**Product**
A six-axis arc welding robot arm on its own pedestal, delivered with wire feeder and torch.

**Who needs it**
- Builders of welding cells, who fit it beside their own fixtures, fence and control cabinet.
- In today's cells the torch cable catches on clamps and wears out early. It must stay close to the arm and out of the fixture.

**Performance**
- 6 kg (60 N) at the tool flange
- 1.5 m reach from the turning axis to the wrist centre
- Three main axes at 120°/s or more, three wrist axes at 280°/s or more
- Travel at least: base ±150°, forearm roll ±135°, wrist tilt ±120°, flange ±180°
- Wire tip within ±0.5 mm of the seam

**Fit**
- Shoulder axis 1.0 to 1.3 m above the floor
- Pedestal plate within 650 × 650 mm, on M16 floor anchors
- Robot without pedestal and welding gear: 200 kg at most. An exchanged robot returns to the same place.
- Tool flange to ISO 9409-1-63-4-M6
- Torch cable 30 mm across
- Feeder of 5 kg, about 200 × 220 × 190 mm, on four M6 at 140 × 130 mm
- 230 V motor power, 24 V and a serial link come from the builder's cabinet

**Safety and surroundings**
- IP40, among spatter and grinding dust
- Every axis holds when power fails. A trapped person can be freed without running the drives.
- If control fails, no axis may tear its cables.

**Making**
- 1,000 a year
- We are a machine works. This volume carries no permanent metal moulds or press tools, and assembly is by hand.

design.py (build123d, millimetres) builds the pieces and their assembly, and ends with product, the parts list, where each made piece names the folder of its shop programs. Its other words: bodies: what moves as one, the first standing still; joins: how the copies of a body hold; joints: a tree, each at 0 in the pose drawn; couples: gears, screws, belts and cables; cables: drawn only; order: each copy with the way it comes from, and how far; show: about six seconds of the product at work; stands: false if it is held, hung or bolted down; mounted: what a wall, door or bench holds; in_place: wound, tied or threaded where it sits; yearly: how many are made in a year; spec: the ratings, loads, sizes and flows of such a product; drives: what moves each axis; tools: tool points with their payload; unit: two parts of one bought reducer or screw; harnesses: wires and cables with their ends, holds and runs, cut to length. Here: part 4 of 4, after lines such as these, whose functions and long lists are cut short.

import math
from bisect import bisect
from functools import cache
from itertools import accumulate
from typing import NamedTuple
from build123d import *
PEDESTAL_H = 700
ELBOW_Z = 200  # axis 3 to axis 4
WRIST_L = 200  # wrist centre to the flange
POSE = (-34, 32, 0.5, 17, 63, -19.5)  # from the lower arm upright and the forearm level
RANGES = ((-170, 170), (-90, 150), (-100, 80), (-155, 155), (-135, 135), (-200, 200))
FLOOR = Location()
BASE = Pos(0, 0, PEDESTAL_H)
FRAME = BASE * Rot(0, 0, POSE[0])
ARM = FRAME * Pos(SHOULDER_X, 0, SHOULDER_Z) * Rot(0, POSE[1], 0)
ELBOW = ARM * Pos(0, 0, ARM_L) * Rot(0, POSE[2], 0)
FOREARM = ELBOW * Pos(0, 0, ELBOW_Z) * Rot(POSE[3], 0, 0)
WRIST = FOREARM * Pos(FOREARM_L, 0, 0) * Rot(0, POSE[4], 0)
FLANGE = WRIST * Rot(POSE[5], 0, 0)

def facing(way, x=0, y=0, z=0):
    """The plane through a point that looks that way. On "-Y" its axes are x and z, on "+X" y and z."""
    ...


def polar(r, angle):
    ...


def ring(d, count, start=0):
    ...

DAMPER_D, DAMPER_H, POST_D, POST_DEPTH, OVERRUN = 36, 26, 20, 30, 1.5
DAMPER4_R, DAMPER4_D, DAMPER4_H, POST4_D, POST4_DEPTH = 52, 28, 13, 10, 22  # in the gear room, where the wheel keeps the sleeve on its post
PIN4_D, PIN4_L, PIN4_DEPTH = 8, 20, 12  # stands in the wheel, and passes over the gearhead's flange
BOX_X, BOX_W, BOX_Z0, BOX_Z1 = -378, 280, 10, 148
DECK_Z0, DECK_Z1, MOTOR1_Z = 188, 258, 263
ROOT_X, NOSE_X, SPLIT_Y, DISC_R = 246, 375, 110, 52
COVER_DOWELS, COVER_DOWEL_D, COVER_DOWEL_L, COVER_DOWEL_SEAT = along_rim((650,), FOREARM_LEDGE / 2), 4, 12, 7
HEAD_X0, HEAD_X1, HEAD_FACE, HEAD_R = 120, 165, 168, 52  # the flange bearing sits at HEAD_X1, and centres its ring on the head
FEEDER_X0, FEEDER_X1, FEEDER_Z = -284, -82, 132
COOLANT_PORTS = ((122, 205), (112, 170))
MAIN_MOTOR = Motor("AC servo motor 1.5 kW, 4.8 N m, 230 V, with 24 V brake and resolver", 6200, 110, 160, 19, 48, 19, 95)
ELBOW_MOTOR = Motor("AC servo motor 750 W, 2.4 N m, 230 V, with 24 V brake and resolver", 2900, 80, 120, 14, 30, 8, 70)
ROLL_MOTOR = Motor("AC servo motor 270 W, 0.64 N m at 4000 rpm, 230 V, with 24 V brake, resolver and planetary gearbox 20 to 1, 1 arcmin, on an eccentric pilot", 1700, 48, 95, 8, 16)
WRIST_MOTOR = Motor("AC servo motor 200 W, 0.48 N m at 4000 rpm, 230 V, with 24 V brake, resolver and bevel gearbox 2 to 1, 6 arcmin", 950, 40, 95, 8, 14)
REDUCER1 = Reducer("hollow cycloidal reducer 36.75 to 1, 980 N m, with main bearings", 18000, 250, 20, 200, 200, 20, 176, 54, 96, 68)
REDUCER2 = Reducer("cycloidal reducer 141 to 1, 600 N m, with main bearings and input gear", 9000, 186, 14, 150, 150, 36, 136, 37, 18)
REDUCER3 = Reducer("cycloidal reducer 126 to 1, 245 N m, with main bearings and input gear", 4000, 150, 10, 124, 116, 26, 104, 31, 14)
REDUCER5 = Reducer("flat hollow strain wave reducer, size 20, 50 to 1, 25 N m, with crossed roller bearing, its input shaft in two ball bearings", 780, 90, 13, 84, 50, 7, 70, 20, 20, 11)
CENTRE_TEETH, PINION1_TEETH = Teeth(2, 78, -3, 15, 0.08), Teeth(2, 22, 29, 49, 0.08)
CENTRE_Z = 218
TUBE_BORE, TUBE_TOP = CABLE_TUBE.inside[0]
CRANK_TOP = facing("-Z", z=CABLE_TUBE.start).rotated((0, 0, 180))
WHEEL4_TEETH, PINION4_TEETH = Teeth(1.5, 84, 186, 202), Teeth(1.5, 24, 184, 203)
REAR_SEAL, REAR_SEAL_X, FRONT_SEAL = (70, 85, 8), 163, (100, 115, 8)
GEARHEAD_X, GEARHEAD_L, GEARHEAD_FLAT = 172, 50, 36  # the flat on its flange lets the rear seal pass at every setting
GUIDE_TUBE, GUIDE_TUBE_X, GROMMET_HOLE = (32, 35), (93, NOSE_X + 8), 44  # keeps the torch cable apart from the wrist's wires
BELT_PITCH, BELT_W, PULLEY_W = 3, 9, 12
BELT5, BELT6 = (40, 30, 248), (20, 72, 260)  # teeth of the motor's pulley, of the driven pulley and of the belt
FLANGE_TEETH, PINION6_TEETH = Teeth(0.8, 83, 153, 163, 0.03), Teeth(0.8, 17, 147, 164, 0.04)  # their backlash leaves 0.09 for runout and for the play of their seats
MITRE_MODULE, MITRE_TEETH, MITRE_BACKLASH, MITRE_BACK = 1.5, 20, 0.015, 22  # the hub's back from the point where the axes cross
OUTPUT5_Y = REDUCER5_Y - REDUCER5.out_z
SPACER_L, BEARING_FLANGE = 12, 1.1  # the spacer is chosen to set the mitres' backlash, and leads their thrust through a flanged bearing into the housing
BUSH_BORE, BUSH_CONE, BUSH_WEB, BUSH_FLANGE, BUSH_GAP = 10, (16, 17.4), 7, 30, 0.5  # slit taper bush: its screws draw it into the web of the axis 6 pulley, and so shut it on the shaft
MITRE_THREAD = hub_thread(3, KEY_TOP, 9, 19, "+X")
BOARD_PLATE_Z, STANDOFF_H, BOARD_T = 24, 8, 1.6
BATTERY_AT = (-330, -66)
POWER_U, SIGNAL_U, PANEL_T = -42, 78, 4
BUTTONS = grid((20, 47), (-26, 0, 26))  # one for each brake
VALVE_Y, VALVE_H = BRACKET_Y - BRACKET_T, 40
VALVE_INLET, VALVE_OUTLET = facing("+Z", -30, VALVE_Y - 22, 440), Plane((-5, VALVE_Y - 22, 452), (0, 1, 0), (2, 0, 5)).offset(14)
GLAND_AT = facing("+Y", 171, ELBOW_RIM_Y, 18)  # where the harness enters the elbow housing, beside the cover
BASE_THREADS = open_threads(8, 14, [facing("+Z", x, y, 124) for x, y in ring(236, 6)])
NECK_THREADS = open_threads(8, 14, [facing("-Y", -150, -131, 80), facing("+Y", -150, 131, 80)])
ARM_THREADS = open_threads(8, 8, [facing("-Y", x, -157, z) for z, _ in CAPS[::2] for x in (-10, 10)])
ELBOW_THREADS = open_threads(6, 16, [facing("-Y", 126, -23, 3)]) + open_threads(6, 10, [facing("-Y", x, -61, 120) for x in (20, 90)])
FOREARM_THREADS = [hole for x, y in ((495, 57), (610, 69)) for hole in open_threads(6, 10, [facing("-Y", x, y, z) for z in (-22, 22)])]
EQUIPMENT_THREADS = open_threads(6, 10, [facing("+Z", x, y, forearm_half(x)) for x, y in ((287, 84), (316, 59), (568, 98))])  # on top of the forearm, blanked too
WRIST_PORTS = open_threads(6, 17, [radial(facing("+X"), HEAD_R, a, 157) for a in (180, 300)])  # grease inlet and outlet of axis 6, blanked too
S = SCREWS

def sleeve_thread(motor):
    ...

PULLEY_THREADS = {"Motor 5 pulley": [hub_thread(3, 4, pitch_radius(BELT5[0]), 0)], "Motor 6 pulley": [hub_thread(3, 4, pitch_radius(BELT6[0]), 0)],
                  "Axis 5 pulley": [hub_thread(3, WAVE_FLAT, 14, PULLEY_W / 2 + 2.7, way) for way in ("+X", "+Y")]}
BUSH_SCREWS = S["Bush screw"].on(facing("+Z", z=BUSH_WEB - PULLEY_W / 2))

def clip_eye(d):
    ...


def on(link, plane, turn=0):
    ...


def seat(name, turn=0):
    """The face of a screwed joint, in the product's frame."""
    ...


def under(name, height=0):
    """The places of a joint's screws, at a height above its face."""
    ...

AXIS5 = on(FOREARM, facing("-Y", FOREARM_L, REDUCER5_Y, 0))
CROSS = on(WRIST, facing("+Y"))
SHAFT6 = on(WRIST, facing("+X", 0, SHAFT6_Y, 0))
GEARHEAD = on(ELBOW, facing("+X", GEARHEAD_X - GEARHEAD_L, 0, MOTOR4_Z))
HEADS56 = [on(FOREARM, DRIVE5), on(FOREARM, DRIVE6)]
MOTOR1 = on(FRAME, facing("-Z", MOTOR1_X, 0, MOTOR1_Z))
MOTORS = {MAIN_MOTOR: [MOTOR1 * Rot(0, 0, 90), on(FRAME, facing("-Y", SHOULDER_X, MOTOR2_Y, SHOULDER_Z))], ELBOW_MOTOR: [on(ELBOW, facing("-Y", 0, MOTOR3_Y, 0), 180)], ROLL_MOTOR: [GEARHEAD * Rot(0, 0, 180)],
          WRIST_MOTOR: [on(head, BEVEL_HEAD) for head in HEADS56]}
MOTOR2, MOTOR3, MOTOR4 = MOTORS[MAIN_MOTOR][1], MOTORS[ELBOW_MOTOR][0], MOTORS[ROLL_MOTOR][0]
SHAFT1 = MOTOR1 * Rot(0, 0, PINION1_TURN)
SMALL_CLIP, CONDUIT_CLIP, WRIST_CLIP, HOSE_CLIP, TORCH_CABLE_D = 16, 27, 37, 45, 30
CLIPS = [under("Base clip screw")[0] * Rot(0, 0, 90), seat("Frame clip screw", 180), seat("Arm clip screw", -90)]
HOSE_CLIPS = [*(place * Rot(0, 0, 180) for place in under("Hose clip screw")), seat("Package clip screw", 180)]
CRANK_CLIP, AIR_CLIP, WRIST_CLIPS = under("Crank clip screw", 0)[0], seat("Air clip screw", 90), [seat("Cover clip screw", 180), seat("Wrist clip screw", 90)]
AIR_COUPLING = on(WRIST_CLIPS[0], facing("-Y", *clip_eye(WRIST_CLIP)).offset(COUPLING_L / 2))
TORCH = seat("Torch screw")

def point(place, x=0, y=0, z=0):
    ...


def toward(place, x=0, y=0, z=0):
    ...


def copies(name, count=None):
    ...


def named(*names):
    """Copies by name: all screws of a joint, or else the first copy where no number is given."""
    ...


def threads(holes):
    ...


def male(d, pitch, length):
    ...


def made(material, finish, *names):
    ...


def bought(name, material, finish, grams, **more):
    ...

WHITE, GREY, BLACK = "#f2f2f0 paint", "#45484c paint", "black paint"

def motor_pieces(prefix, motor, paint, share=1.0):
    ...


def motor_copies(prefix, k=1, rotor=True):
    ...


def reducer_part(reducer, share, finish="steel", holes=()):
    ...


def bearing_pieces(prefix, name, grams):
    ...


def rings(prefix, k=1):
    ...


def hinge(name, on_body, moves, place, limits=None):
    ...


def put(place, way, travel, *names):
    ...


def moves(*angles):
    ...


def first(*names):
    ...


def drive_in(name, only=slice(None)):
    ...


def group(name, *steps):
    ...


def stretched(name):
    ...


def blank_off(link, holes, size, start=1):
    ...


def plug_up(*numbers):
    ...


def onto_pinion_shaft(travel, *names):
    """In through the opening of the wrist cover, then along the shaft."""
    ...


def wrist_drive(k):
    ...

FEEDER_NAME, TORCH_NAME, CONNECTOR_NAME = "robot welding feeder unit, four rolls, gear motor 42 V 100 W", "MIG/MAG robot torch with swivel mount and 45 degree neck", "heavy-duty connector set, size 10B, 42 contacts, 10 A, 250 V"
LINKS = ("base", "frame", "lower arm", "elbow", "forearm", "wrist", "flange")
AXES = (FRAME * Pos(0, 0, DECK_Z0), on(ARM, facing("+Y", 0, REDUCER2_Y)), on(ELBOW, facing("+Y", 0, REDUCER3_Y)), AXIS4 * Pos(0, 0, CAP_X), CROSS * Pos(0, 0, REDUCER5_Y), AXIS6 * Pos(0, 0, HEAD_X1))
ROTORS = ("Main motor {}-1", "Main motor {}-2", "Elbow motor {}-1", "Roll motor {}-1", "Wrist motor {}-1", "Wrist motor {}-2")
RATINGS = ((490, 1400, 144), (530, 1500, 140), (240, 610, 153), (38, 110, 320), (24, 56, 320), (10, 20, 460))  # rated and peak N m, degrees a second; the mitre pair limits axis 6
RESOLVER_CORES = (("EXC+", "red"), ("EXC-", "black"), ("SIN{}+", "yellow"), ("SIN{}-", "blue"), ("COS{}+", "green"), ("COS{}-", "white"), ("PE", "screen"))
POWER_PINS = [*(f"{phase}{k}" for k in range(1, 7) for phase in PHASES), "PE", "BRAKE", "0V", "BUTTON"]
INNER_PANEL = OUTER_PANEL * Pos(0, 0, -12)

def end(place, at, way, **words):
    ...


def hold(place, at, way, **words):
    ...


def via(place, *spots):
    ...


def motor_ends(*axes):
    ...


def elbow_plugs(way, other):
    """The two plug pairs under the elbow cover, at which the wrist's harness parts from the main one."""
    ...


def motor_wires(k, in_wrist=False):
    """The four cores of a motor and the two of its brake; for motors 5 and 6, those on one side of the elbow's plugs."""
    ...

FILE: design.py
def resolver_cables(k, in_wrist=False):
    """Three twisted pairs, and the screen on a pin of its own in each plug. Through axis 4 each pair is a thin cable by itself, and a solder sleeve joins their screens to one tail."""
    count = len(RESOLVER_CORES)
    (source, a), (target, b) = [("smb13" if k < 4 else "smb46", (k - 1) % 3), *[("r56", k - 5)] * (k > 4), (f"r{k}", 0)][in_wrist:in_wrist + 2]
    cores = [[net.format(k), str(count * a + pin), str(count * b + pin), colour, 0.03] for pin, (net, colour) in enumerate(RESOLVER_CORES, 1)]
    kind, d, shares = ("1x2x0.14 PTFE", 2.8, (cores[:2], cores[2:4], cores[4:])) if in_wrist else ("3x2x0.14", 4, (cores,))
    return [{"kind": f"{kind} screened robot cable", "d": d, "from": source, "to": target, "cores": share} for share in shares]


# In the base the harness lies in a spiral round axis 1, which the crank winds and unwinds, so that it bends and hardly twists; its second turn rides over the first. Radius, angle and height
BASE_SPIRAL = [(*polar(r, angle), z) for r, angle, z in ((165, -175, 28), (108, -140, 14), *((79, 66 * k - 90, z) for k, z in enumerate((11, 11, 11, 14, 22, 32, 42, 46, 48))))]
# The spiral is wrapped in PTFE tape and glides on the top plate. At axis 4 the cores lie greased in a loose braid, so that each moves by itself. Outside the castings they run in conduit
HARNESSES = [
    {"name": "Manipulator", "after": "Elbow screw-1",
     "ends": {"power": end(INNER_PANEL, (POWER_U, 0, 0), "-Z", on="Power socket-1", by="ferrule", pins={pin: point(INNER_PANEL, POWER_U + 7 * (i // 4 - 3), 7 * (i % 4 - 1.5)) for i, pin in enumerate(POWER_PINS)}),
              "earth": end(under("Earth screw")[0], (0, 0, 0), "+X", on="Earth screw-1", by="ring M5", row=[0, 0, 1]),
              "release": {"board": "Brake board-1", "ref": "J1"}, "brakes": {"board": "Brake board-1", "ref": "J2"},
              "smb13": {"board": "Measurement board-1", "ref": "J3"}, "smb46": {"board": "Measurement board-1", "ref": "J4"}, **motor_ends(1, 2, 3, 4), **elbow_plugs("+X", "Wrist")},
     "holds": {"fan": hold(BASE, (-322, -32, 78), "+X"), "base": hold(CLIPS[0], clip_eye(SMALL_CLIP), "-Y", by="Harness clip-1", after="Harness clip-1"),
               "crank": hold(CRANK_CLIP, clip_eye(SMALL_CLIP), "+Y", by="Harness clip-3", after="Harness clip-3"), "tube": hold(FRAME, (0, 0, TUBE_TOP), "+Z", by="Tube grommet-1", after="Tube grommet-1"),
               **{name: hold(CLIPS[k], clip_eye(CONDUIT_CLIP), "+Y", by=f"Conduit clip-{k}", after=f"Conduit clip-{k}") for k, name in enumerate(("frame", "arm"), 1)},
               "gland": hold(on(ELBOW, GLAND_AT), (0, 0, 7), "-Z", by="Conduit gland-1", after="Conduit gland-1"), "elbow": hold(ELBOW, (74, 18, 66), "+Y", tie="Tie bracket-1")},
     "runs": [["power", 45, "fan", 105, "base"], ["fan", 70, "release"], ["fan", 110, "earth"], ["brakes", 170, *via(BASE, (-268, -60, 85), (-282, -15, 55)), "base"],
              ["smb46", 175, *via(BASE, (-280, 28, 92), (-305, 5, 75), (-285, 0, 44)), "base"], ["smb13", 175, *via(BASE, (-315, 22, 85), (-320, 0, 62), (-285, 0, 42)), "base"],
              {"via": ["base", 1060, *via(BASE, *BASE_SPIRAL), "crank"], "cover": "tape"}, {"via": ["crank", 295, *via(on(FRAME, CRANK_TOP), (50, -30, 48), (22, -40, 42), (2, -18, 24), (0, 0, -15)), "tube"], "cover": "braid"},
              {"via": ["tube", 118, "frame"], "cover": "conduit 20"},
              *({"via": ["frame", length, *via(FRAME, *spots), plug], "cover": "conduit 8"} for plug, length, spots in (("m1", 290, [(-5, 70, 440), (-50, 160, 420)]), ("m2", 245, [(0, 70, 440), (5, 150, 445)]))),
              ["frame", 320, *via(FRAME, (-5, 70, 440), (-80, 160, 420)), "r1"], ["frame", 250, *via(FRAME, (0, 70, 440), (5, 150, 445)), "r2"],
              {"via": ["frame", 830, *via(FRAME, (-30, 20, 540), (-10, -20, 720)), *via(ARM, (-190, -70, 290), (-70, -83, 290)), "arm",
                       850, *via(ARM, (55, -60, 286), (85, 0, 305), (105, 70, 380), (130, 160, 440), (160, 210, 530), (171, 165, 603)), "gland"], "cover": "conduit 20"},
              ["gland", 65, "m56"], ["gland", 80, "r56"], ["gland", 170, *via(ELBOW, (155, 18, 36), (115, -1, 44), (86, -1, 52)), "elbow"], *(["elbow", length, *via(ELBOW, (66, 46, 74), (52, 58, 95)), plug] for plug, length in (("m4", 115), ("r4", 105))),
              ["gland", 175, *via(ELBOW, (150, 35, 36), (110, 50, 36)), "m3"], ["gland", 205, *via(ELBOW, (150, 30, 40), (110, 50, 42)), "r3"]],
     "wires": [*(wire for k in range(1, 7) for wire in motor_wires(k)), ["PE", "power.PE", "earth.1", "1.5 mm2 flex green-yellow"],
               ["BRAKE_IN", "power.BRAKE", "release.1", "0.75 mm2 red", 2.1], ["0V", "power.0V", "release.2", "0.75 mm2 blue", 2.1], ["BUTTON_24V", "power.BUTTON", "release.3", "0.75 mm2 orange", 2.1]],
     "cables": [cable for k in range(1, 7) for cable in resolver_cables(k)]},
    {"name": "Wrist", "after": "Forearm tie screw-1",
     "ends": {**elbow_plugs("-X", "Manipulator"), **motor_ends(5, 6)},
     "holds": {"elbow": hold(ELBOW, (80, 31.5, 66), "+Z", tie="Tie bracket-1"), "forearm": hold(FOREARM, (270, 62, -2), "+Y", tie="Tie bracket-2")},
     "runs": [["m56", 75, "elbow"], ["r56", 72, "elbow"],
              {"via": ["elbow", 470, *via(ELBOW, (88, 36, 105), (112, 34, 140), (124, 24, 178), (160, 23, 194), (240, 23, 203)), *via(FOREARM, (305, 16, -22), (345, 32, -10), (310, 40, 4)), "forearm"], "cover": "braid"},
              ["forearm", 98, "m5"], ["forearm", 124, "r5"], ["forearm", 95, "m6"], ["forearm", 100, "r6"]],
     "wires": [wire for k in (5, 6) for wire in motor_wires(k, True)],
     "cables": [cable for k in (5, 6) for cable in resolver_cables(k, True)]},
    {"name": "Signal lead", "after": "Panel screw-1",
     "ends": {"socket": end(INNER_PANEL, (SIGNAL_U, 0, 0), "-Z", on="Signal socket-1", by="solder", pitch=2.5, row=[0, 1, 0]), "board": {"board": "Measurement board-1", "ref": "J1"}},
     "runs": [{"via": ["socket", 70, "board"], "cover": "twisted"}],
     # M12 A-coded, IEC 61076-2-101: the supply on pins 1 and 3, the bus on the pair 2 and 4
     "wires": [[net, f"socket.{pin}", f"board.{k}", f"AWG24 {colour}", 0.3] for k, (net, pin, colour) in enumerate((("+24V", 1, "brown"), ("GND", 3, "blue"), ("BUS_A", 2, "white"), ("BUS_B", 4, "black")), 1)]},
    {"name": "Button lead", "after": "Panel screw-1",
     "ends": {**{f"b{k}": end(INNER_PANEL, (*spot, -10), "-Z", on=f"Brake button-{k}", by="solder", pitch=6, row=[0, 1, 0]) for k, spot in enumerate(BUTTONS, 1)}, "board": {"board": "Brake board-1", "ref": "J3"}},
     "holds": {"fan": hold(BASE, (-320, 25, 118), "+X")},
     "runs": [*([f"b{k}", length, "fan"] for k, length in enumerate((45, 60, 85, 55, 65, 90), 1)), {"via": ["fan", 155, *via(BASE, (-270, -20, 115)), "board"], "cover": "ties"}],
     "wires": [[net, f"b{k}.{pin}", f"board.{2 * k - 2 + pin}", f"AWG24 {colour}", 0.5] for k in range(1, 7) for pin, net, colour in ((1, f"BRAKE{k}", "violet"), (2, "BUTTONS", "orange"))]},
    {"name": "Battery lead", "after": "Panel screw-1",
     "ends": {"battery": end(BASE * Pos(*BATTERY_AT, BOARD_PLATE_Z), (-8, 27, 14), "+Y", on="Battery-1", by="lead", pitch=2.5, row=[1, 0, 0]), "board": {"board": "Measurement board-1", "ref": "J2"}},
     "runs": [["battery", 95, "board"]],
     "wires": [["VBAT", "battery.1", "board.1", "AWG24 red", 0.01], ["GND", "battery.2", "board.2", "AWG24 black", 0.01]]},
    {"name": "Coolant loop",  # bridges the water ports, as the torch is cooled by its gas
     "ends": {name: end(ELBOW, (FEEDER_X1 + 14, y, z), "+X", on="Feeder panel-1", by="fitting") for name, (y, z) in zip(("flow", "return"), COOLANT_PORTS)},
     "runs": [{"via": ["flow", 390, *via(ELBOW, (-35, 174, 216), (-30, 244, 178), (-20, 207, 110), (-35, 140, 145)), "return"], "cover": "blue sleeve"}],
     "cables": [{"kind": "PU hose 8x5", "d": 8, "from": "flow", "to": "return"}]},
    {"name": "Blow-out air",  # a bow for axis 3, and for axis 4 a loop behind the forearm
     "ends": {"valve": end(on(ARM, VALVE_OUTLET), (0, 0, 0), "+Z", on="Valve block-1", by="fitting"), "conduit": end(AIR_COUPLING, (0, 0, 0), "+Z", on="Air coupling-1", by="fitting")},
     "holds": {"elbow": hold(AIR_CLIP, clip_eye(SMALL_CLIP), "-Y", by="Harness clip-2")},
     "runs": [["valve", 440, *via(ELBOW, (77, -200, -11), (160, -165, 90), (205, -105, 100), (210, -45, 50)), "elbow",
               570, *via(ELBOW, (205, 80, 10), (190, 170, -30)), *via(FOREARM, (240, 190, -230), (315, 160, -110)), "conduit"]],
     "cables": [{"kind": "black PU hose 7x4", "d": 7, "from": "valve", "to": "conduit"}] * 2},
]


PLACES = dict(zip(LINKS, (BASE, FRAME, ARM, ELBOW, FOREARM, WRIST, FLANGE)))


def eye(link, clip, d, way=1):
    """Where a hose enters and leaves a clip, in the frame of its link."""
    return [tuple(point(PLACES[link].inverse() * clip * Pos(clip_eye(d)), y=way * side)) for side in (-8, 8)]


PACKAGE_EYE = eye("elbow", HOSE_CLIPS[2], HOSE_CLIP, -1)
PACKAGE_END = PACKAGE_EYE[1]
HOSE_EYES = [spot for clip in HOSE_CLIPS[:2] for spot in eye("lower arm", clip, HOSE_CLIP, -1)]
# Between the lower arm and the floor strap where its loop begins, which is left off, nothing holds the supply package: it hangs clear of the foot, and axis 1 draws on its loop on the floor
PACKAGE_LOOP = [(x, y, HOSE_CLIP / 2 - PEDESTAL_H) for x, y in ((-440, -330), (-440, -540), (-330, -750), (-90, -810), (110, -680))]
PACKAGE_FALL = [(150, -470, -660), (135, -360, -550), (124, -330, -402), (75, -330, -84)]
PACKAGE_BAND = [Plane(PACKAGE_FALL[2], z_dir=(-0.1, 0.1, 1)).from_local_coords(spot) for spot in (*ring(HOSE_CLIP, 8), (HOSE_CLIP / 2, 0))]
CONDUIT_ARCH = [(468, 60, 118), (543, 36, 116), (646, 25, 141)]
CONDUIT_TIE = [Plane(CONDUIT_ARCH[1], z_dir=Vector(CONDUIT_ARCH[2]) - CONDUIT_ARCH[0]).from_local_coords(spot) for spot in (*ring(WRIST_CLIP + 2, 8), (22, 0), (26, 16))]
CONDUIT = [("forearm", *eye("forearm", WRIST_CLIPS[0], WRIST_CLIP)[1:], (354, 144, 58), (382, 135, 88), (424, 97, 108), *CONDUIT_ARCH, (700, 19, 146), (743, 15, 136), (778, 11, 100)),
           ("wrist", (-42, 10, 96), (10, 8, 84), (76, -14, 74), *eye("wrist", WRIST_CLIPS[1], WRIST_CLIP, -1), (210, 14, 98), (277, 37, 120), (312, 20, 119), (321, -9, 108), (298, -28, 90), (258, -32, 70), (229, -18, 40))]
STRAP_FORK = (77, -166, 351)
CONDUIT_D, RIB_D, RIB_PITCH = 36, 5, 9
TORCH_ARCH = [(NOSE_X + 30, 0, 4), (480, 0, 42), (563, 4, 76), (645, 4, 86), (715, 0, 62), (752, 0, 0)]


def rib(link, *spots):
    """The corrugation of a stretch of conduit, wound round it as one thread"""
    line = Edge.make_spline([Vector(spot) for spot in spots])
    count = 4 * round(line.length / RIB_PITCH)
    return link, *(point(line.location_at(k / count, frame_method=FrameMethod.CORRECTED), *polar((CONDUIT_D - RIB_D) / 2, 90 * k)) for k in range(count))


def dress(d, finish, *stretches):
    """A bought hose of the welding set, through points in the frames of the links that it passes."""
    spots = [(link, Vector(point(PLACES[link], *spot))) for link, *points in stretches for spot in points]
    ahead = [(spots[min(k + 1, len(spots) - 1)][1] - spots[max(k - 1, 0)][1]).normalized() for k in range(len(spots))]
    return {"d": d, "finish": finish, "through": [[link, list(at), list(way)] for (link, at), way in zip(spots, ahead)]}

product = {
    "name": "Hollow-arm arc welding robot, 1.5 m reach, on its pedestal",
    "yearly": 1000,
    "pieces": {
        **made("mild steel S235", GREY, "Floor plate", "Pedestal column", "Top plate"),
        **made("cast iron", WHITE, "Base", "Frame"),
        **made("ductile iron", WHITE, "Lower arm"),
        # The foundry heat treats the four links among these to T6; the plans list casting and milling only
        **made("aluminium A356", WHITE, "Connector box", "Box lid", "Elbow housing", "Elbow cover", "Drum cap", "Forearm", "Side cover", "Wrist housing"),
        # The thin wheels are hobbed from steel tempered to 300 HB, so no quench warps them. The hardened pinions are lapped with them, which the plans leave off
        **made("alloy steel 42CrMo4", "steel", "Centre gear", "Axis 1 pinion", "Axis 4 wheel", "Axis 4 pinion", "Pinion shaft", "Flange gear"),
        **made("alloy steel 42CrMo4", "steel", "Hollow shaft", "Cross shaft", "Tool flange", "Stop pin", "Damper post"),
        **made("steel C45", "steel", "Cable tube", "Clamp ring"),
        **made("acetal (POM)", "black plastic", "Guide tube"),
        **made("aluminium 6061-T6", "aluminium", "Guide ring", "Bearing ring"),
        **made("aluminium 5052-H32", WHITE, "Wrist cover"),
        **made("steel DC01", "zinc steel", "Connector plate", "Board plate", "Motor plate", "Tie bracket", "Harness crank"),
        **made("mild steel S235", BLACK, "Hose bracket"),
        **made("structural steel S355", BLACK, "Feeder bracket"),
        **made("rubber NBR", "grey rubber", "Box gasket", "Panel gasket", "Elbow gasket"),
        **made("FR4", "green", "Measurement board", "Brake board"),
        **{name: {"bought": f"{s.standard} M{s.d}x{s.length}", "finish": "zinc steel"} for name, s in S.items()},
        "Anchor stud": {"bought": "ROD M16x45"},  # grouted into the floor, which takes its pull; only what stands above is drawn
        "Anchor washer": {"bought": "ISO7089 M16"}, "Base washer": {"bought": "ISO7089 M16"}, "Anchor nut": {"bought": "ISO4032 M16"}, "Base nut": {"bought": "ISO4032 M16"},
        "Standoff": {"bought": "STANDOFF M3x8"}, "Clip nut": {"bought": "CLINCH M6"}, "Battery nut": {"bought": "CLINCH M4"}, "Cap dowel": {"bought": "ISO2338 5x12"}, "Base dowel": {"bought": "ISO2338 12x24"},
        "Cover dowel": {"bought": f"ISO2338 {COVER_DOWEL_D}x{COVER_DOWEL_L}"},
        **{name: {"bought": f"ISO4026 {size}"} for name, size in (("Set screw", "M3x3"), ("Hub screw", "M5x5"), ("Pulley screw", "M3x3"), ("Small blanking screw", "M6x5"), ("Large blanking screw", "M8x6"))},
        "Spacer": bought(f"spacer sleeve 8.1 x 10 x {SPACER_L}, from a set in steps of 0.02", "steel", "steel", 3), "Key": bought("parallel key DIN 6885 A 2 x 2 x 8", "steel", "steel", 0.2),
        "Grease plug": bought("screw plug M10 with sealing collar, hexagon socket 5", "steel", WHITE, 9, threads=male(10, 1.5, 8)),
        **motor_pieces("Main", MAIN_MOTOR, WHITE), **motor_pieces("Elbow", ELBOW_MOTOR, BLACK), **motor_pieces("Roll", ROLL_MOTOR, BLACK, 0.6), **motor_pieces("Wrist", WRIST_MOTOR, BLACK, 0.7),
        "Roll motor gear case": bought(ROLL_MOTOR.name, "steel", "blackened steel", ROLL_MOTOR.grams * 0.22),
        "Roll motor output": bought(ROLL_MOTOR.name, "steel", "steel", ROLL_MOTOR.grams * 0.18),
        "Wrist motor gear case": bought(WRIST_MOTOR.name, "aluminium", "aluminium", WRIST_MOTOR.grams * 0.23, threads=threads(S["Motor 5 screw"].on(Plane.XY).tapped())),
        **{f"Motor {k} output": bought(WRIST_MOTOR.name, "steel", "steel", WRIST_MOTOR.grams * 0.07) for k in (5, 6)},
        **{f"{name} O-ring": {"bought": f"ORING {seat - 4}x2.5", "material": "rubber NBR"} for name, seat in (
            ("Main motor", MAIN_MOTOR.pilot), ("Elbow motor", ELBOW_MOTOR.pilot), ("Roll motor", 60), ("Reducer 1", REDUCER1.spigot), ("Reducer 2", REDUCER2.spigot), ("Reducer 3", REDUCER3.spigot))},
        "Reducer 1 case": reducer_part(REDUCER1, 0.45, WHITE), "Reducer 1 carrier": reducer_part(REDUCER1, 0.49, holes=S["Carrier screw"].on(Plane.XY).tapped()),
        "Reducer 1 input": reducer_part(REDUCER1, 0.06, holes=S["Centre gear screw"].on(facing("-Z", z=DECK_Z0 - CENTRE_Z)).tapped()),
        "Reducer 2 case": reducer_part(REDUCER2, 0.3, WHITE), "Reducer 2 carrier": reducer_part(REDUCER2, 0.67, holes=S["Shoulder screw"].on(Plane.XY).tapped()), "Reducer 2 input gear": reducer_part(REDUCER2, 0.03, holes=[sleeve_thread(MAIN_MOTOR)]),
        "Reducer 3 case": reducer_part(REDUCER3, 0.35, WHITE), "Reducer 3 carrier": reducer_part(REDUCER3, 0.62, holes=S["Elbow screw"].on(Plane.XY).tapped()), "Reducer 3 input gear": reducer_part(REDUCER3, 0.03, holes=[sleeve_thread(ELBOW_MOTOR)]),
        "Reducer 5 case": reducer_part(REDUCER5, 0.4, holes=S["Reducer 5 screw"].on(facing("-Z")).tapped()), "Reducer 5 output": reducer_part(REDUCER5, 0.38, holes=S["Wrist screw"].on(Plane.XY).tapped()),
        "Reducer 5 wave generator": reducer_part(REDUCER5, 0.16),
        **bearing_pieces("Input bearing 6804", REDUCER5.name, REDUCER5.grams * 0.025), **bearing_pieces("Input bearing 6806", REDUCER5.name, REDUCER5.grams * 0.035),
        **bearing_pieces("Roll bearing", "crossed roller bearing 90 x 115 x 13, series 18, preloaded, 17 kN", 330),
        **bearing_pieces("Flange bearing", "crossed roller bearing 50 x 80 x 13, split outer ring, 20.9 kN", 270),
        **bearing_pieces("Bearing 698", "sealed miniature ball bearing 8 x 19 x 6, C3", 8), **bearing_pieces("Bearing 688", "sealed miniature ball bearing 8 x 16 x 5, C3", 4),
        **bearing_pieces("Bearing 6800", "sealed miniature ball bearing 10 x 19 x 5, C3", 6), **bearing_pieces("Bearing F688", "sealed flanged miniature ball bearing 8 x 16 x 5", 4),
        # Lip seals and sealing caps are drawn as plain rings and cups at their seats' size
        "Sleeve seal": bought("radial lip seal G 38 x 48 x 4, NBR", "rubber NBR", "black rubber", 5),
        **{f"{name} seal": bought("radial lip seal DIN 3760 AS {} x {} x {}, NBR".format(*size), "rubber NBR", "black rubber", grams) for name, size, grams in (
            ("Axis 1", (60, 80, 8), 39), ("Rear", REAR_SEAL, 33), ("Front", FRONT_SEAL, 45), ("Axis 6", (56, 72, 8), 29))},
        "Face seal": bought("axial lip seal 100 x 132 x 8, NBR, moulded to order", "rubber NBR", "black rubber", 42),
        "Small sealing cap": bought("rubber-coated sealing cap VK 47 x 7", "rubber NBR", "black rubber", 18), "Large sealing cap": bought("rubber-coated sealing cap VK 62 x 7", "rubber NBR", "black rubber", 30),
        "Damper": bought(f"polyurethane buffer sleeve {POST_D} x {DAMPER_D} x {DAMPER_H}, 95 Shore A", "TPU", "#d8d8d0 plastic", 22),
        "Roll damper": bought(f"polyurethane buffer sleeve {POST4_D} x {DAMPER4_D} x {DAMPER4_H}, 95 Shore A", "TPU", "#d8d8d0 plastic", 8),
        **{name: bought(f"hardened dowel pin ISO 8734, {d} m6 x {length}", "bearing steel", "ground steel", grams) for name, d, length, grams in (
            ("Roll stop pin", PIN4_D, PIN4_L, 8), ("Roll damper post", POST4_D, POST4_DEPTH + DAMPER4_H, 21))},
        **{name: bought(f"timing pulley HTD 3M, {teeth} teeth, 9 mm belt, {bore}", "aluminium", "aluminium", teeth**2 / 45, threads=threads(PULLEY_THREADS.get(name, BUSH_SCREWS.tapped(BUSH_WEB)))) for name, teeth, bore in (
            ("Motor 5 pulley", BELT5[0], "bore 8, keyway"), ("Motor 6 pulley", BELT6[0], "bore 8, keyway"), ("Axis 5 pulley", BELT5[1], "bore 20, hub with two set screws"), ("Axis 6 pulley", BELT6[1], "bored for a taper bush"))},
        "Taper bush": bought(f"slit taper clamping bush with flange, bore {BUSH_BORE}, keyway", "steel", "blackened steel", 18), "Bush key": bought("parallel key DIN 6885 A 3 x 3 x 10", "steel", "steel", 0.7),
        **{f"Axis {k} belt": bought(f"timing belt round-tooth 3 mm, 9 wide, endless, {belt[2] * BELT_PITCH} long, {belt[2]} teeth", "rubber", "black rubber", 18) for k, belt in ((5, BELT5), (6, BELT6))},
        **{f"{role} mitre gear": bought(f"hardened and ground mitre gear, module {MITRE_MODULE}, {MITRE_TEETH} teeth, bore 8, keyway under a {mark}", "steel", "ground steel", 26, threads=threads([MITRE_THREAD]))
           for role, mark in (("Driving", "tooth"), ("Driven", "gap"))},
        "Harness clip": bought(f"cushioned cable clip DIN 3016, {SMALL_CLIP} x 15, for M6", "steel", "zinc steel", 18),
        "Conduit clip": bought(f"cushioned cable clip DIN 3016, {CONDUIT_CLIP} x 15, for M6", "steel", BLACK, 21),
        "Hose clip": bought(f"cushioned cable clip DIN 3016, {HOSE_CLIP} x 15, for M6", "steel", BLACK, 30),
        "Wrist clip": bought(f"cushioned cable clip DIN 3016, {WRIST_CLIP} x 15, for M5", "steel", BLACK, 26),
        "Air coupling": bought("conduit end piece with two push-in unions for 7 mm hose", "PA6", "black plastic", 30),
        "Cable entry": bought("slit cable entry grommet for a cut-out of 130 x 80", "rubber EPDM", "black rubber", 110),
        **{f"{side} grommet": bought(f"rubber grommet, bore {GUIDE_TUBE[1]}, for a hole of {GROMMET_HOLE} in a wall of {wall}", "rubber CR", "black rubber", wall + 6) for side, wall in (("Rear", 9), ("Front", 13))},
        "Tube grommet": bought(f"slit conduit grommet, bore {CONDUIT_CLIP}, for a hole of {TUBE_BORE}, flame retardant", "silicone", "black rubber", 45),
        "Conduit gland": bought("split conduit gland M32 x 1.5 with strain relief", "PA6", "black plastic", 30, threads=male(32, 1.5, 10)),
        "Power socket": bought(CONNECTOR_NAME, "aluminium", "grey paint", 190), "Power hood": bought(CONNECTOR_NAME, "aluminium", "grey paint", 230),
        "Socket gasket": bought("flange gasket for a heavy-duty housing of size 10B", "rubber NBR", "black rubber", 2),
        "Signal socket": bought("M12 panel socket with solder cups, 4 pins, 30 V, 2 A", "brass", "nickel", 20, threads=male(16, 1.5, 12)),
        "Brake button": bought("panel push button 16 mm with guard collar, momentary, 24 V 3 A, IP65", "stainless steel", "steel", 28, threads=male(16, 1.5, 22)),
        "Panel seal": bought("sealing washer 16 x 19 x 1.2", "rubber NBR", "black rubber", 0.1),
        "Panel nut": bought("panel nut M16 x 1.5", "brass", "nickel", 3, threads=[{"male": False, "d": 16, "pitch": 1.5, "from": [0, 0, 0], "to": [0, 0, 3]}]),
        "Battery": bought("primary lithium battery pack 3.6 V 7.2 Ah with protection and lead", "plastic", "blue plastic", 70),
        "Valve block": bought("solenoid valve block for blow-out air, 24 V 5 W", "aluminium", BLACK, 900, threads=threads(S["Hose clip screw"].tapped())),
        "Feeder": bought(FEEDER_NAME, "PC-ABS", "#c8203c plastic", 4300, threads=threads(S["Feeder screw"].tapped())), "Feeder window": bought(FEEDER_NAME, "PC", "#4a3a42 plastic", 120),
        "Feeder panel": bought(FEEDER_NAME, "PA6", "black plastic", 640), "Feeder nut": bought(FEEDER_NAME, "brass", "nickel", 60), "Feeder inlet": bought(FEEDER_NAME, "brass", "brass", 80),
        "Torch mount": bought(TORCH_NAME, "aluminium", "black plastic", 850), "Torch neck": bought(TORCH_NAME, "copper", "chrome", 380), "Torch nozzle": bought(TORCH_NAME, "copper", "copper", 170),
    },
    "bodies": {
        "base": named("Floor plate", "Base", "Reducer 1 carrier"),
        "frame": named("Frame", "Cable tube", "Tube grommet", "Harness crank", "Harness clip-3", "Clip nut-2", "Stop pin", "Reducer 1 case", "Reducer 2 case", "Reducer 1 O-ring", "Reducer 2 O-ring", "Conduit clip", *copies("Grease plug", 5)[1:], *copies("Main motor O-ring", 2), *motor_copies("Main", 1, False), *motor_copies("Main", 2, False),
                       *(name for name, s in S.items() if s.link is FRAME and name != "Centre gear screw")),
        "lower arm": named("Lower arm", "Reducer 2 carrier", "Reducer 3 carrier", "Large sealing cap", "Conduit clip-2", "Hose bracket", "Valve block", *copies("Small sealing cap", 2), *copies("Damper", 3)[1:], *copies("Damper post", 3)[1:],
                           *copies("Hose clip", 2), *copies("Large blanking screw", 4), *(name for name, s in S.items() if s.link is ARM)),
        "elbow": named("Elbow housing", "Elbow gasket", "Elbow cover", "Drum cap", "Conduit gland", "Tie bracket", *copies("Grease plug", 11)[5:], "Reducer 3 case", "Elbow motor O-ring", "Roll motor gear case", "Roll bearing outer ring",
                       "Reducer 3 O-ring", "Roll motor O-ring", "Clamp ring", "Rear grommet", "Hose clip-3", "Harness clip-2", *copies("Cap dowel", 2), *copies("Small blanking screw", 3),
                       "Roll damper", "Roll damper post", "Rear seal", "Front seal", "Feeder bracket", "Feeder", "Feeder window", "Feeder panel", "Feeder nut", "Feeder inlet", *motor_copies("Elbow", 1, False), *motor_copies("Roll", 1, False), *(name for name, s in S.items() if s.link is ELBOW)),
        "forearm": named("Forearm", "Side cover", "Guide ring", "Hollow shaft", "Axis 4 wheel", "Roll bearing inner ring", "Guide tube", "Wrist clip", "Face seal", "Tie bracket-2", "Reducer 5 case", "Axis 5 belt", "Axis 6 belt",
                         "Input bearing 6804 outer ring", "Bearing 688 outer ring", *copies("Cover dowel", 2), "Air coupling", "Roll stop pin", "Damper-4", "Damper post-4",
                         "Front grommet", *copies("Small blanking screw", 10)[3:], *copies("Motor plate", 2), *copies("Wrist motor gear case", 2), *motor_copies("Wrist", 1, False), *motor_copies("Wrist", 2, False), *(name for name, s in S.items() if s.link is FOREARM)),
        "wrist": named("Wrist housing", "Wrist cover", "Reducer 5 output", "Bearing ring", "Flange bearing outer ring", "Axis 6 seal", "Bearing 6800 outer ring", "Bearing 698 outer ring", "Bearing F688 outer ring",
                       "Input bearing 6806 outer ring", "Sleeve seal", "Wrist clip-2", *copies("Small blanking screw", 12)[10:], *(name for name, s in S.items() if s.link is WRIST and name != "Bush screw")),
        "flange": named("Tool flange", "Flange gear", "Flange bearing inner ring", "Torch mount", "Torch neck", "Torch nozzle", "Flange gear screw", "Torch screw"),
        "centre gear": named("Centre gear", "Reducer 1 input", "Centre gear screw"),
        "rotor 1": named("Main motor rotor", "Axis 1 pinion", "Hub screw"), "rotor 2": named("Main motor rotor-2", "Reducer 2 input gear", "Hub screw-2"), "rotor 3": named("Elbow motor rotor", "Reducer 3 input gear", "Hub screw-3"),
        "rotor 4": named("Roll motor rotor"), "rotor 5": named("Wrist motor rotor"), "rotor 6": named("Wrist motor rotor-2"),
        "pinion 4": named("Roll motor output", "Axis 4 pinion"),
        "wave generator": named("Reducer 5 wave generator", "Axis 5 pulley", "Pulley screw-3", "Pulley screw-4", "Input bearing 6804 inner ring", "Input bearing 6806 inner ring"),
        "pulley 5": named("Motor 5 output", "Motor 5 pulley", "Pulley screw"), "pulley 6": named("Motor 6 output", "Motor 6 pulley", "Pulley screw-2"),
        "pinion 6": named("Pinion shaft", "Driven mitre gear", "Set screw-2", "Key-2", "Spacer", "Bearing F688 inner ring", "Bearing 6800 inner ring"),
        "cross shaft": named("Cross shaft", "Driving mitre gear", "Set screw", "Key", "Axis 6 pulley", "Taper bush", "Bush key", "Bush screw", "Bearing 698 inner ring", "Bearing 688 inner ring"),
    },
    "joins": [
        *([*named("Pedestal column", plate), "weld"] for plate in ("Floor plate", "Top plate")),  # MAG fillet welds
        *([copy, "Board plate-1", "press"] for copy in (*copies("Standoff", 8), *copies("Battery nut", 2), "Clip nut-1")), ["Clip nut-2", "Harness crank-1", "press"],
        *([*named(*pair), "snap"] for pair in (("Rear grommet", "Elbow housing"), ("Front grommet", "Guide ring"))),
        *([*named(*pair), "press"] for pair in (
            ("Cable entry", "Connector box"), ("Axis 1 seal", "Base"), ("Cable tube", "Frame"), ("Stop pin", "Frame"), ("Cap dowel", "Elbow housing"), ("Cap dowel-2", "Elbow housing"),
            ("Small sealing cap", "Lower arm"), ("Small sealing cap-2", "Lower arm"), ("Large sealing cap", "Lower arm"), ("Axis 4 pinion", "Roll motor output"), ("Front seal", "Drum cap"), ("Face seal", "Hollow shaft"),
            ("Base dowel", "Top plate"), ("Base dowel-2", "Top plate"), ("Damper post", "Base"), ("Damper post-2", "Lower arm"), ("Damper post-3", "Lower arm"), *zip(copies("Damper", 4), copies("Damper post", 4)),
            ("Damper post-4", "Forearm"), ("Roll damper post", "Elbow housing"), ("Roll damper", "Roll damper post"), ("Roll stop pin", "Axis 4 wheel"),
            ("Roll bearing inner ring", "Hollow shaft"), ("Rear seal", "Elbow housing"), ("Guide tube", "Front grommet"), ("Sleeve seal", "Wrist housing"),
            ("Cover dowel", "Forearm"), ("Cover dowel-2", "Forearm"), ("Tube grommet", "Cable tube"), ("Bearing 698 inner ring", "Cross shaft"), ("Bearing 6800 inner ring", "Pinion shaft"),
            ("Flange bearing inner ring", "Tool flange"), ("Axis 6 seal", "Bearing ring"))),
        *([*named(f"Bearing {size} outer ring", housing), "glue"] for size, housing in (("698", "Reducer 5 output"), ("688", "Side cover"), ("F688", "Wrist housing"), ("6800", "Wrist housing"))),  # retaining compound
        [*named("Wrist clip", "Air coupling"), "clamp"],
    ],
    "joints": [
        *(hinge(f"axis {k + 1}", LINKS[k], LINKS[k + 1], AXES[k], [limit - POSE[k] for limit in RANGES[k]]) for k in range(6)),
        *(hinge(name, carrier, name, place) for name, carrier, place in (
            ("centre gear", "frame", seat("Centre gear screw")), ("rotor 1", "frame", seat("Motor 1 screw")), ("rotor 2", "frame", seat("Motor 2 screw")), ("rotor 3", "elbow", seat("Motor 3 screw")),
            ("pinion 4", "elbow", GEARHEAD * Pos(0, 0, GEARHEAD_L)), ("rotor 4", "elbow", MOTOR4), ("wave generator", "forearm", seat("Reducer 5 screw")), ("pulley 5", "forearm", HEADS56[0]), ("rotor 5", "forearm", MOTORS[WRIST_MOTOR][0]),
            ("pinion 6", "wrist", SHAFT6 * Pos(0, 0, 90)), ("cross shaft", "wrist", CROSS * Pos(0, 0, OUTPUT5_Y)), ("pulley 6", "forearm", HEADS56[1]), ("rotor 6", "forearm", MOTORS[WRIST_MOTOR][1]))),
    ],
    "couples": [
        {"follows": "centre gear", "drive": "axis 1", "ratio": -36.75, "between": named("Reducer 1 input", "Reducer 1 carrier"), "unit": True},
        {"follows": "rotor 1", "drive": "centre gear", "ratio": -CENTRE_TEETH.count / PINION1_TEETH.count, "between": named("Axis 1 pinion", "Centre gear")},
        {"follows": "rotor 2", "drive": "axis 2", "ratio": 141, "between": named("Reducer 2 input gear", "Reducer 2 carrier"), "unit": True},
        {"follows": "rotor 3", "drive": "axis 3", "ratio": -126, "between": named("Reducer 3 input gear", "Reducer 3 carrier"), "unit": True},
        {"follows": "pinion 4", "drive": "axis 4", "ratio": -WHEEL4_TEETH.count / PINION4_TEETH.count, "between": named("Axis 4 pinion", "Axis 4 wheel")},
        {"follows": "rotor 4", "drive": "pinion 4", "ratio": 20, "between": named("Roll motor rotor", "Roll motor output"), "unit": True},
        {"follows": "wave generator", "drive": "axis 5", "ratio": -50, "between": named("Reducer 5 wave generator", "Reducer 5 output"), "unit": True},
        {"follows": "pulley 5", "drive": "wave generator", "between": named("Motor 5 pulley", "Axis 5 pulley"), "belt": "Axis 5 belt-1"},
        {"follows": "rotor 5", "drive": "pulley 5", "ratio": 2, "between": named("Wrist motor rotor", "Motor 5 output"), "unit": True},
        {"follows": "pinion 6", "drive": "axis 6", "ratio": -FLANGE_TEETH.count / PINION6_TEETH.count, "between": named("Pinion shaft", "Flange gear")},
        {"follows": "cross shaft", "drive": "pinion 6", "ratio": -1, "between": named("Driving mitre gear", "Driven mitre gear")},
        {"follows": "pulley 6", "drive": "cross shaft", "between": named("Motor 6 pulley", "Axis 6 pulley"), "belt": "Axis 6 belt-1"},  # motor 6 also turns to make up for the tilt of axis 5, which this couple leaves out
        {"follows": "rotor 6", "drive": "pulley 6", "ratio": 2, "between": named("Wrist motor rotor-2", "Motor 6 output"), "unit": True},
    ],
    "drives": [{"joint": f"axis {k + 1}", "by": [ROTORS[k].format("stator"), ROTORS[k].format("rotor")], "rated": rated, "peak": peak, "speed": speed, "brake": True, **({"with": "axis 5"} if k == 5 else {})}
               for k, (rated, peak, speed) in enumerate(RATINGS)],
    "tools": [{"on": "Tool flange-1", "at": point(TORCH), "payload_kg": 6}],
    # The controller stands in a cabinet of its own, and all rails come from it:
    # - motors: six 230 V servo drives, through the power socket; 7.5 A for axes 1 and 2 (21 A for a second), 4.1 A for axis 3, 2 A for axes 4 to 6. Its stop button opens their contactors and the brake relay
    # - brakes: 24 V 2.1 A from the brake relay, over a 3 A fuse and a diode for each coil on the brake board; a second fuse feeds the six guarded buttons, each of which frees one axis. With the cabinet dead, a battery pack plugged into the power socket feeds them
    # - resolvers: 24 V 0.3 A at most and RS-485 through the signal socket to the measurement board, which steps down to 5 V and reads each resolver over a screened cable; on the battery it goes on counting turns
    # - welding set: current, gas, air, 42 V for the feeder and 24 V for the valve come from the welding source through the supply package
    "harnesses": HARNESSES,

    # The cell's bought hoses and floor cable are drawn without their cores and their far ends
    "cables": [
        dress(HOSE_CLIP - 1, "black rubber", ("base", *PACKAGE_LOOP, *PACKAGE_FALL), ("frame", (218, -251, 328)), ("lower arm", *HOSE_EYES, (-104, -250, 504)),
              ("elbow", (-109, -220, 53), (-70, -160, 129), (-30, -95, 178), *PACKAGE_EYE)),  # sleeve of the supply package
        dress(7, "grey plastic", ("base", *PACKAGE_BAND)),  # the band round it
        dress(TORCH_CABLE_D, "black rubber", ("elbow", (FEEDER_X1 + 36, 0, ELBOW_Z), (84, 0, ELBOW_Z), (110, 0, ELBOW_Z)), ("forearm", (ROOT_X, 0, 0), (NOSE_X - 12, 0, 0), (NOSE_X + 10, 0, 0), *TORCH_ARCH),
              ("wrist", (HEAD_X0, 0, 0), (HEAD_X0 + 15, 0, 0), (WRIST_L, 0, 0))),  # torch cable with current, gas and wire: it twists with axis 4, and the mount's swivel takes axis 6
        dress(TORCH_CABLE_D + 8, "black rubber", ("forearm", *TORCH_ARCH), ("wrist", (HEAD_X0, 0, 0), (HEAD_X0 + 15, 0, 0))),  # its spatter sleeve
        dress(CONDUIT_D - RIB_D, "black plastic", *CONDUIT), *(dress(RIB_D, "black plastic", rib(*stretch)) for stretch in CONDUIT),  # corrugated conduit with the air to the torch mount's swivel
        dress(3, "black plastic", ("forearm", *CONDUIT_TIE)),  # the tie round it
        dress(9, "black plastic", ("elbow", (FEEDER_X0 - 78, 0, ELBOW_Z + 40)), ("base", (-73, 0, 1424), (-409, -30, 1392), (-679, -60, 1090), (-682, -100, 521), (-790, -125, 150), (-820, -130, -690))),  # wire conduit from the drum
        *(dress(12, "black rubber", ("elbow", (FEEDER_X1 + 26, y, 230), (-30, y, 196), (0, y - 15, 175), (2, -8, 172), PACKAGE_END)) for y in (40, 90)),  # the package's control leads to the feeder
        dress(16, "black rubber", ("elbow", (FEEDER_X1 + 14, 58, 168), (-42, 48, 170), (-22, 10, 172), (-14, -15, 174), PACKAGE_END)),  # its current and gas line
        dress(8, "black rubber", ("lower arm", HOSE_EYES[3], (-40, -222, 440), (-40, -212, 485), (-34, -192, 480), VALVE_INLET.origin)),  # its air line and leads to the valve
        dress(12, "black rubber", ("lower arm", (-5, VALVE_Y - 22, 193), (-35, -185, 90)), ("frame", (105, -176, 420), STRAP_FORK)),  # earth strap of the valve block
        *(dress(5, "black rubber", ("frame", STRAP_FORK, (x + 25, -150, 300), (x, -130, 255))) for x in (28, 46)),  # its two leads
        dress(22, "blue plastic", ("base", (BOX_X - 53, POWER_U - 62, 80), (-410, -160, 70), (-324, -165, 14), (-225, -160, 0), (-215, -60, -120), (-140, 150, -450), (20, 215, -640), (150, 207, -668))),  # floor cable from the controller
    ],
    "order": [
        # The robot is built on a stand that leaves its base open from below
        first("Base"), *blank_off(BASE, BASE_THREADS + NECK_THREADS, "Large", 5), put(BASE, "+Z", 70, "Axis 1 seal", "Damper post"), put(BASE, "+Z", 50, "Damper"),
        group("reducer 1", first("Reducer 1 case", "Reducer 1 carrier", "Reducer 1 input"), stretched("Reducer 1 O-ring"), put(FRAME, "+Z", 30, "Centre gear"), drive_in("Centre gear screw")),
        group("frame", first("Frame"), put(FRAME, "-Z", 90, "Cable tube"), put(FRAME, "-Z", 60, "Stop pin"), put(FRAME, "-Z", 150, "@reducer 1"), drive_in("Reducer 1 screw")),
        put(BASE, "+Z", 100, "@frame"), drive_in("Carrier screw"),
        group("crank", first("Harness crank"), put(CRANK_CLIP, "-Z", 15, "Clip nut-2")), put(FRAME, "-Z", 110, "@crank"), drive_in("Crank screw"),
        group("reducer 2", first("Reducer 2 case", "Reducer 2 carrier"), stretched("Reducer 2 O-ring")), put(FRAME, "-Y", 80, "@reducer 2"), drive_in("Reducer 2 screw"),
        group("motor 1", first(*motor_copies("Main")), stretched("Main motor O-ring"), put(MOTOR1, "+Z", 40, "Axis 1 pinion"), put(SHAFT1, "+Y", 15, "Hub screw")), put(FRAME, "+Z", 320, "@motor 1"), drive_in("Motor 1 screw"),
        group("motor 2", first(*motor_copies("Main", 2)), stretched("Main motor O-ring-2"), put(MOTOR2, "+Z", 40, "Reducer 2 input gear"), put(MOTOR2, "+Y", 15, "Hub screw-2")), put(FRAME, "+Y", 140, "@motor 2"), drive_in("Motor 2 screw"),
        *plug_up(1, 2, 3, 4, 5),
        put(BASE, "-X", 30, "Connector box"), drive_in("Box screw"),
        group("boards", first("Board plate"), put(BASE, "-Z", 15, *copies("Standoff", 8), *copies("Battery nut", 2), "Clip nut"), put(BASE, "+Z", 20, "Measurement board", "Brake board", "Battery"), drive_in("Board screw"), drive_in("Battery screw")),
        put(BASE, "+Z", 140, "@boards"), drive_in("Board plate screw"), drive_in("Earth screw"),
        group("panel", first("Connector plate"), put(BASE, "-X", 20, "Socket gasket", *copies("Panel seal", 7)), put(BASE, "-X", 40, "Power socket", "Signal socket", *copies("Brake button", 6)), drive_in("Socket screw"), put(BASE, "+X", 30, *copies("Panel nut", 7))),
        put(BASE, "-X", 20, "Panel gasket"), put(BASE, "-X", 40, "@panel"), drive_in("Panel screw"), put(BASE, "-X", 30, "Power hood"),
        group("lower arm", first("Lower arm"), *blank_off(ARM, ARM_THREADS, "Large"), put(ARM, "+Y", 40, *copies("Small sealing cap", 2), "Large sealing cap", *copies("Damper post", 3)[1:]), put(ARM, "+Y", 30, *copies("Damper", 3)[1:])),
        put(ARM, "-Y", 120, "@lower arm"), drive_in("Shoulder screw"),
        group("motor 3", first(*motor_copies("Elbow")), stretched("Elbow motor O-ring"), put(MOTOR3, "+Z", 40, "Reducer 3 input gear"), put(MOTOR3, "+Y", 15, "Hub screw-3")),
        group("reducer 3", first("Reducer 3 case", "Reducer 3 carrier"), stretched("Reducer 3 O-ring")),
        group("motor 4", first(*motor_copies("Roll"), "Roll motor gear case", "Roll motor output"), stretched("Roll motor O-ring"), put(ELBOW, "+X", 30, "Axis 4 pinion")),
        group("wheel 4", first("Axis 4 wheel"), put(ELBOW, "-X", 20, "Roll stop pin")),
        # The hollow shaft is pressed in against a sleeve under the bearing's inner ring
        group("axis 4", first("Drum cap"), put(ELBOW, "-X", 30, *rings("Roll bearing")), put(ELBOW, "-X", 20, "Clamp ring"), drive_in("Clamp ring screw"), put(ELBOW, "+X", 15, "Front seal"),
              put(ELBOW, "+X", 100, "Hollow shaft"), put(ELBOW, "-X", 70, "@wheel 4"), drive_in("Wheel screw")),
        group("elbow", first("Elbow housing"), *blank_off(ELBOW, ELBOW_THREADS, "Small"), put(ELBOW, "+X", 15, *copies("Cap dowel", 2)), put(ELBOW, "+X", 70, "Roll damper post"), put(ELBOW, "-X", 20, "Rear grommet"),
              put(ELBOW, "-Y", 60, "@reducer 3"), drive_in("Reducer 3 screw"), put(ELBOW, "+Y", 160, "@motor 3"), drive_in("Motor 3 screw"),
              put(ELBOW, "+Y", 90, "Tie bracket"), drive_in("Elbow tie screw"), put(ELBOW, "+X", 70, "Rear seal"), put(ELBOW, "+X", 70, "Roll damper"), put(ELBOW, "+X", 190, "@motor 4"), drive_in("Motor 4 screw"),
              put(ELBOW, "+X", 70, "@axis 4"), drive_in("Drum cap screw"), put(ELBOW, "+X", 20, "Face seal"), *plug_up(6, 7, 8, 9, 10, 11)),
        put(ELBOW, "+Y", 60, "@elbow"), drive_in("Elbow screw"),
        # The main harness is threaded from the frame down into the box and up into the elbow; its slit entry and grommet, its clips and the split gland are closed round it
        *({"put": named(name), "path": [[30 * v for v in toward(CRANK_CLIP, z=1)], [0, 0, -110]]} for name in ("Harness clip-3", "Crank clip screw")), stretched("Cable entry"), put(FRAME, "+Z", 30, "Tube grommet"),
        put(BASE, "+Z", 140, "Harness clip"), drive_in("Base clip screw"), put(FRAME, "+Y", 60, "Conduit clip"), drive_in("Frame clip screw"),
        put(ARM, "+Y", 30, "Conduit clip-2"), drive_in("Arm clip screw"), put(ELBOW, "+Y", 30, "Conduit gland"),
        group("forearm", first("Forearm"), put(FOREARM, "-Y", 40, "Damper post-4"), put(FOREARM, "-Y", 30, "Damper-4")),
        put(FOREARM, "+X", 30, "@forearm"), put(FOREARM, "+X", 240, *copies("Forearm screw")), put(FOREARM, "+X", 30, "Guide ring"), drive_in("Guide ring screw"), put(FOREARM, "+Y", 70, "Tie bracket-2"), drive_in("Forearm tie screw"),
        put(FOREARM, "+X", 25, "Front grommet"), put(FOREARM, "+X", 300, "Guide tube"), *blank_off(FOREARM, FOREARM_THREADS + EQUIPMENT_THREADS, "Small", 4),
        group("reducer 5", first("Reducer 5 case", "Reducer 5 output", "Reducer 5 wave generator", *rings("Input bearing 6804"), *rings("Input bearing 6806")),
              put(WRIST, "+Y", 25, "Axis 5 pulley"), put(AXIS5, "+X", 15, "Pulley screw-3"), put(AXIS5, "+Y", 15, "Pulley screw-4"),
              put(WRIST, "-Y", 15, *rings("Bearing 698")), put(WRIST, "+Y", 70, "Cross shaft"), put(WRIST, "+X", 10, "Key"), put(WRIST, "-Y", 20, "Driving mitre gear"), put(WRIST, "+X", 40, "Set screw")),
        group("pinion shaft", first("Pinion shaft"), put(WRIST, "-X", 145, *rings("Bearing 6800"))),
        group("flange", first("Bearing ring"), put(WRIST, "-X", 20, *rings("Flange bearing")), put(WRIST, "+X", 15, "Axis 6 seal"), put(WRIST, "+X", 30, "Tool flange"), put(WRIST, "-X", 15, "Flange gear"), drive_in("Flange gear screw")),
        group("wrist", first("Wrist housing"), put(WRIST, "+X", 30, "Sleeve seal"), put(WRIST, "+X", 165, "@pinion shaft"),
              onto_pinion_shaft(33, *rings("Bearing F688")), onto_pinion_shaft(28, "Spacer"), put(WRIST, "-Y", 30, "Key-2"), onto_pinion_shaft(16, "Driven mitre gear"), put(WRIST, "-Y", 30, "Set screw-2"),
              put(WRIST, "+Y", 45, "@reducer 5"), drive_in("Wrist screw"), put(WRIST, "-Y", 10, "Wrist cover"), drive_in("Wrist cover screw"), put(WRIST, "+X", 25, "@flange"), drive_in("Bearing ring screw"),
              *blank_off(WRIST, WRIST_PORTS, "Small", 11)),
        put(FOREARM, "-Y", 60, "@wrist"), drive_in("Reducer 5 screw"),
        *wrist_drive(1), *wrist_drive(2), drive_in("Motor plate screw"),
        # The endless belts are looped on with the motor plates slack, and the plates' screws are then tightened
        {"put": ["Axis 5 belt-1"], "in_place": "wound"}, put(WRIST, "+X", 10, "Bush key"), put(FOREARM, "+Y", 25, "Axis 6 pulley"), put(FOREARM, "+Y", 25, "Taper bush"), drive_in("Bush screw"), {"put": ["Axis 6 belt-1"], "in_place": "wound"},
        group("side cover", first("Side cover"), put(FOREARM, "-Y", 20, *rings("Bearing 688"))),
        put(FOREARM, "+Y", 15, *copies("Cover dowel", 2)), put(FOREARM, "+Y", 30, "@side cover"), drive_in("Side cover screw"),
        put(ELBOW, "+Y", 70, "Elbow gasket"), put(ELBOW, "+Y", 70, "Elbow cover"), drive_in("Elbow cover screw"),
        put(BASE, "+Z", 30, "Box gasket"), put(BASE, "+Z", 30, "Box lid"), drive_in("Lid screw"),
        # In the cell it is lowered onto the anchored pedestal, and then dressed for welding
        group("pedestal", first("Floor plate"), put(FLOOR, "+Z", 30, "Pedestal column"), put(FLOOR, "+Z", 30, "Top plate"), put(FLOOR, "+Z", 30, *copies("Base dowel", 2))),
        group("foundation", first(*copies("Anchor stud", 6)), put(FLOOR, "+Z", 60, "@pedestal"), put(FLOOR, "+Z", 40, *copies("Anchor washer", 6)), put(FLOOR, "+Z", 40, *copies("Anchor nut", 6))),
        put(BASE, "-Z", 30, "@foundation"), *(put(BASE, "+Z", travel, f"Base {part}-{k + 1}") for k, travel in enumerate((300, 300, 160, 160)) for part in ("washer", "bolt")),
        *({"put": [copy], "path": [[0, 0, -30], [0, 1.4 * y, 0]]} for copy, (_, y) in zip(copies("Base nut", 4), S["Base bolt"].spots)),
        put(ELBOW, "-X", 30, "Feeder bracket"), drive_in("Feeder bracket screw"), put(ELBOW, "+Z", 30, "Feeder", "Feeder window", "Feeder panel", "Feeder nut", "Feeder inlet"), drive_in("Feeder screw"),
        put(ARM, "-Y", 70, "Hose bracket"), drive_in("Hose bracket screw"), drive_in("Hose tab screw"), put(ARM, "-Y", 20, "Valve block"), drive_in("Valve screw"),
        *(put(place, "+Z", 20, clip) for place, clip in zip((*HOSE_CLIPS, AIR_CLIP, *WRIST_CLIPS), (*copies("Hose clip", 3), "Harness clip-2", *copies("Wrist clip", 2)))),
        put(AIR_COUPLING, "+Z", 30, "Air coupling"), *(drive_in(f"{name} clip screw") for name in ("Hose", "Package", "Air", "Cover", "Wrist")),
        put(FLANGE, "+X", 20, "Torch mount", "Torch neck", "Torch nozzle"), drive_in("Torch screw"),
    ],
    "show": [
        *({"move": moves(*angles), "seconds": 0.7, "steady": True} for angles in (
            (4.8, -6, 8.8, 3.5, -3.2, 0), (10.2, -11, 15.8, 7.1, -6, 0.3), (16.1, -14.9, 21.2, 10.8, -8.7, 1.1), (22.5, -17.7, 25.1, 14.6, -11.4, 2))),
        {"move": moves(45, -35, -15, -70, -140, 120), "seconds": 1.7}, {"move": moves(0, 0, 0, 0, 0, 0), "seconds": 1.7},
    ],
    "stands": False,
    "mounted": named("Floor plate", *copies("Anchor stud", 6)),
    "spec": {"volts": 230, "ip": 40, "loads": [{"on": "Tool flange-1", "newtons": 60}], "grams": 296000},  # robot 170 kg; by estimate, pedestal 115 kg and feeder, brackets and torch 11 kg
}
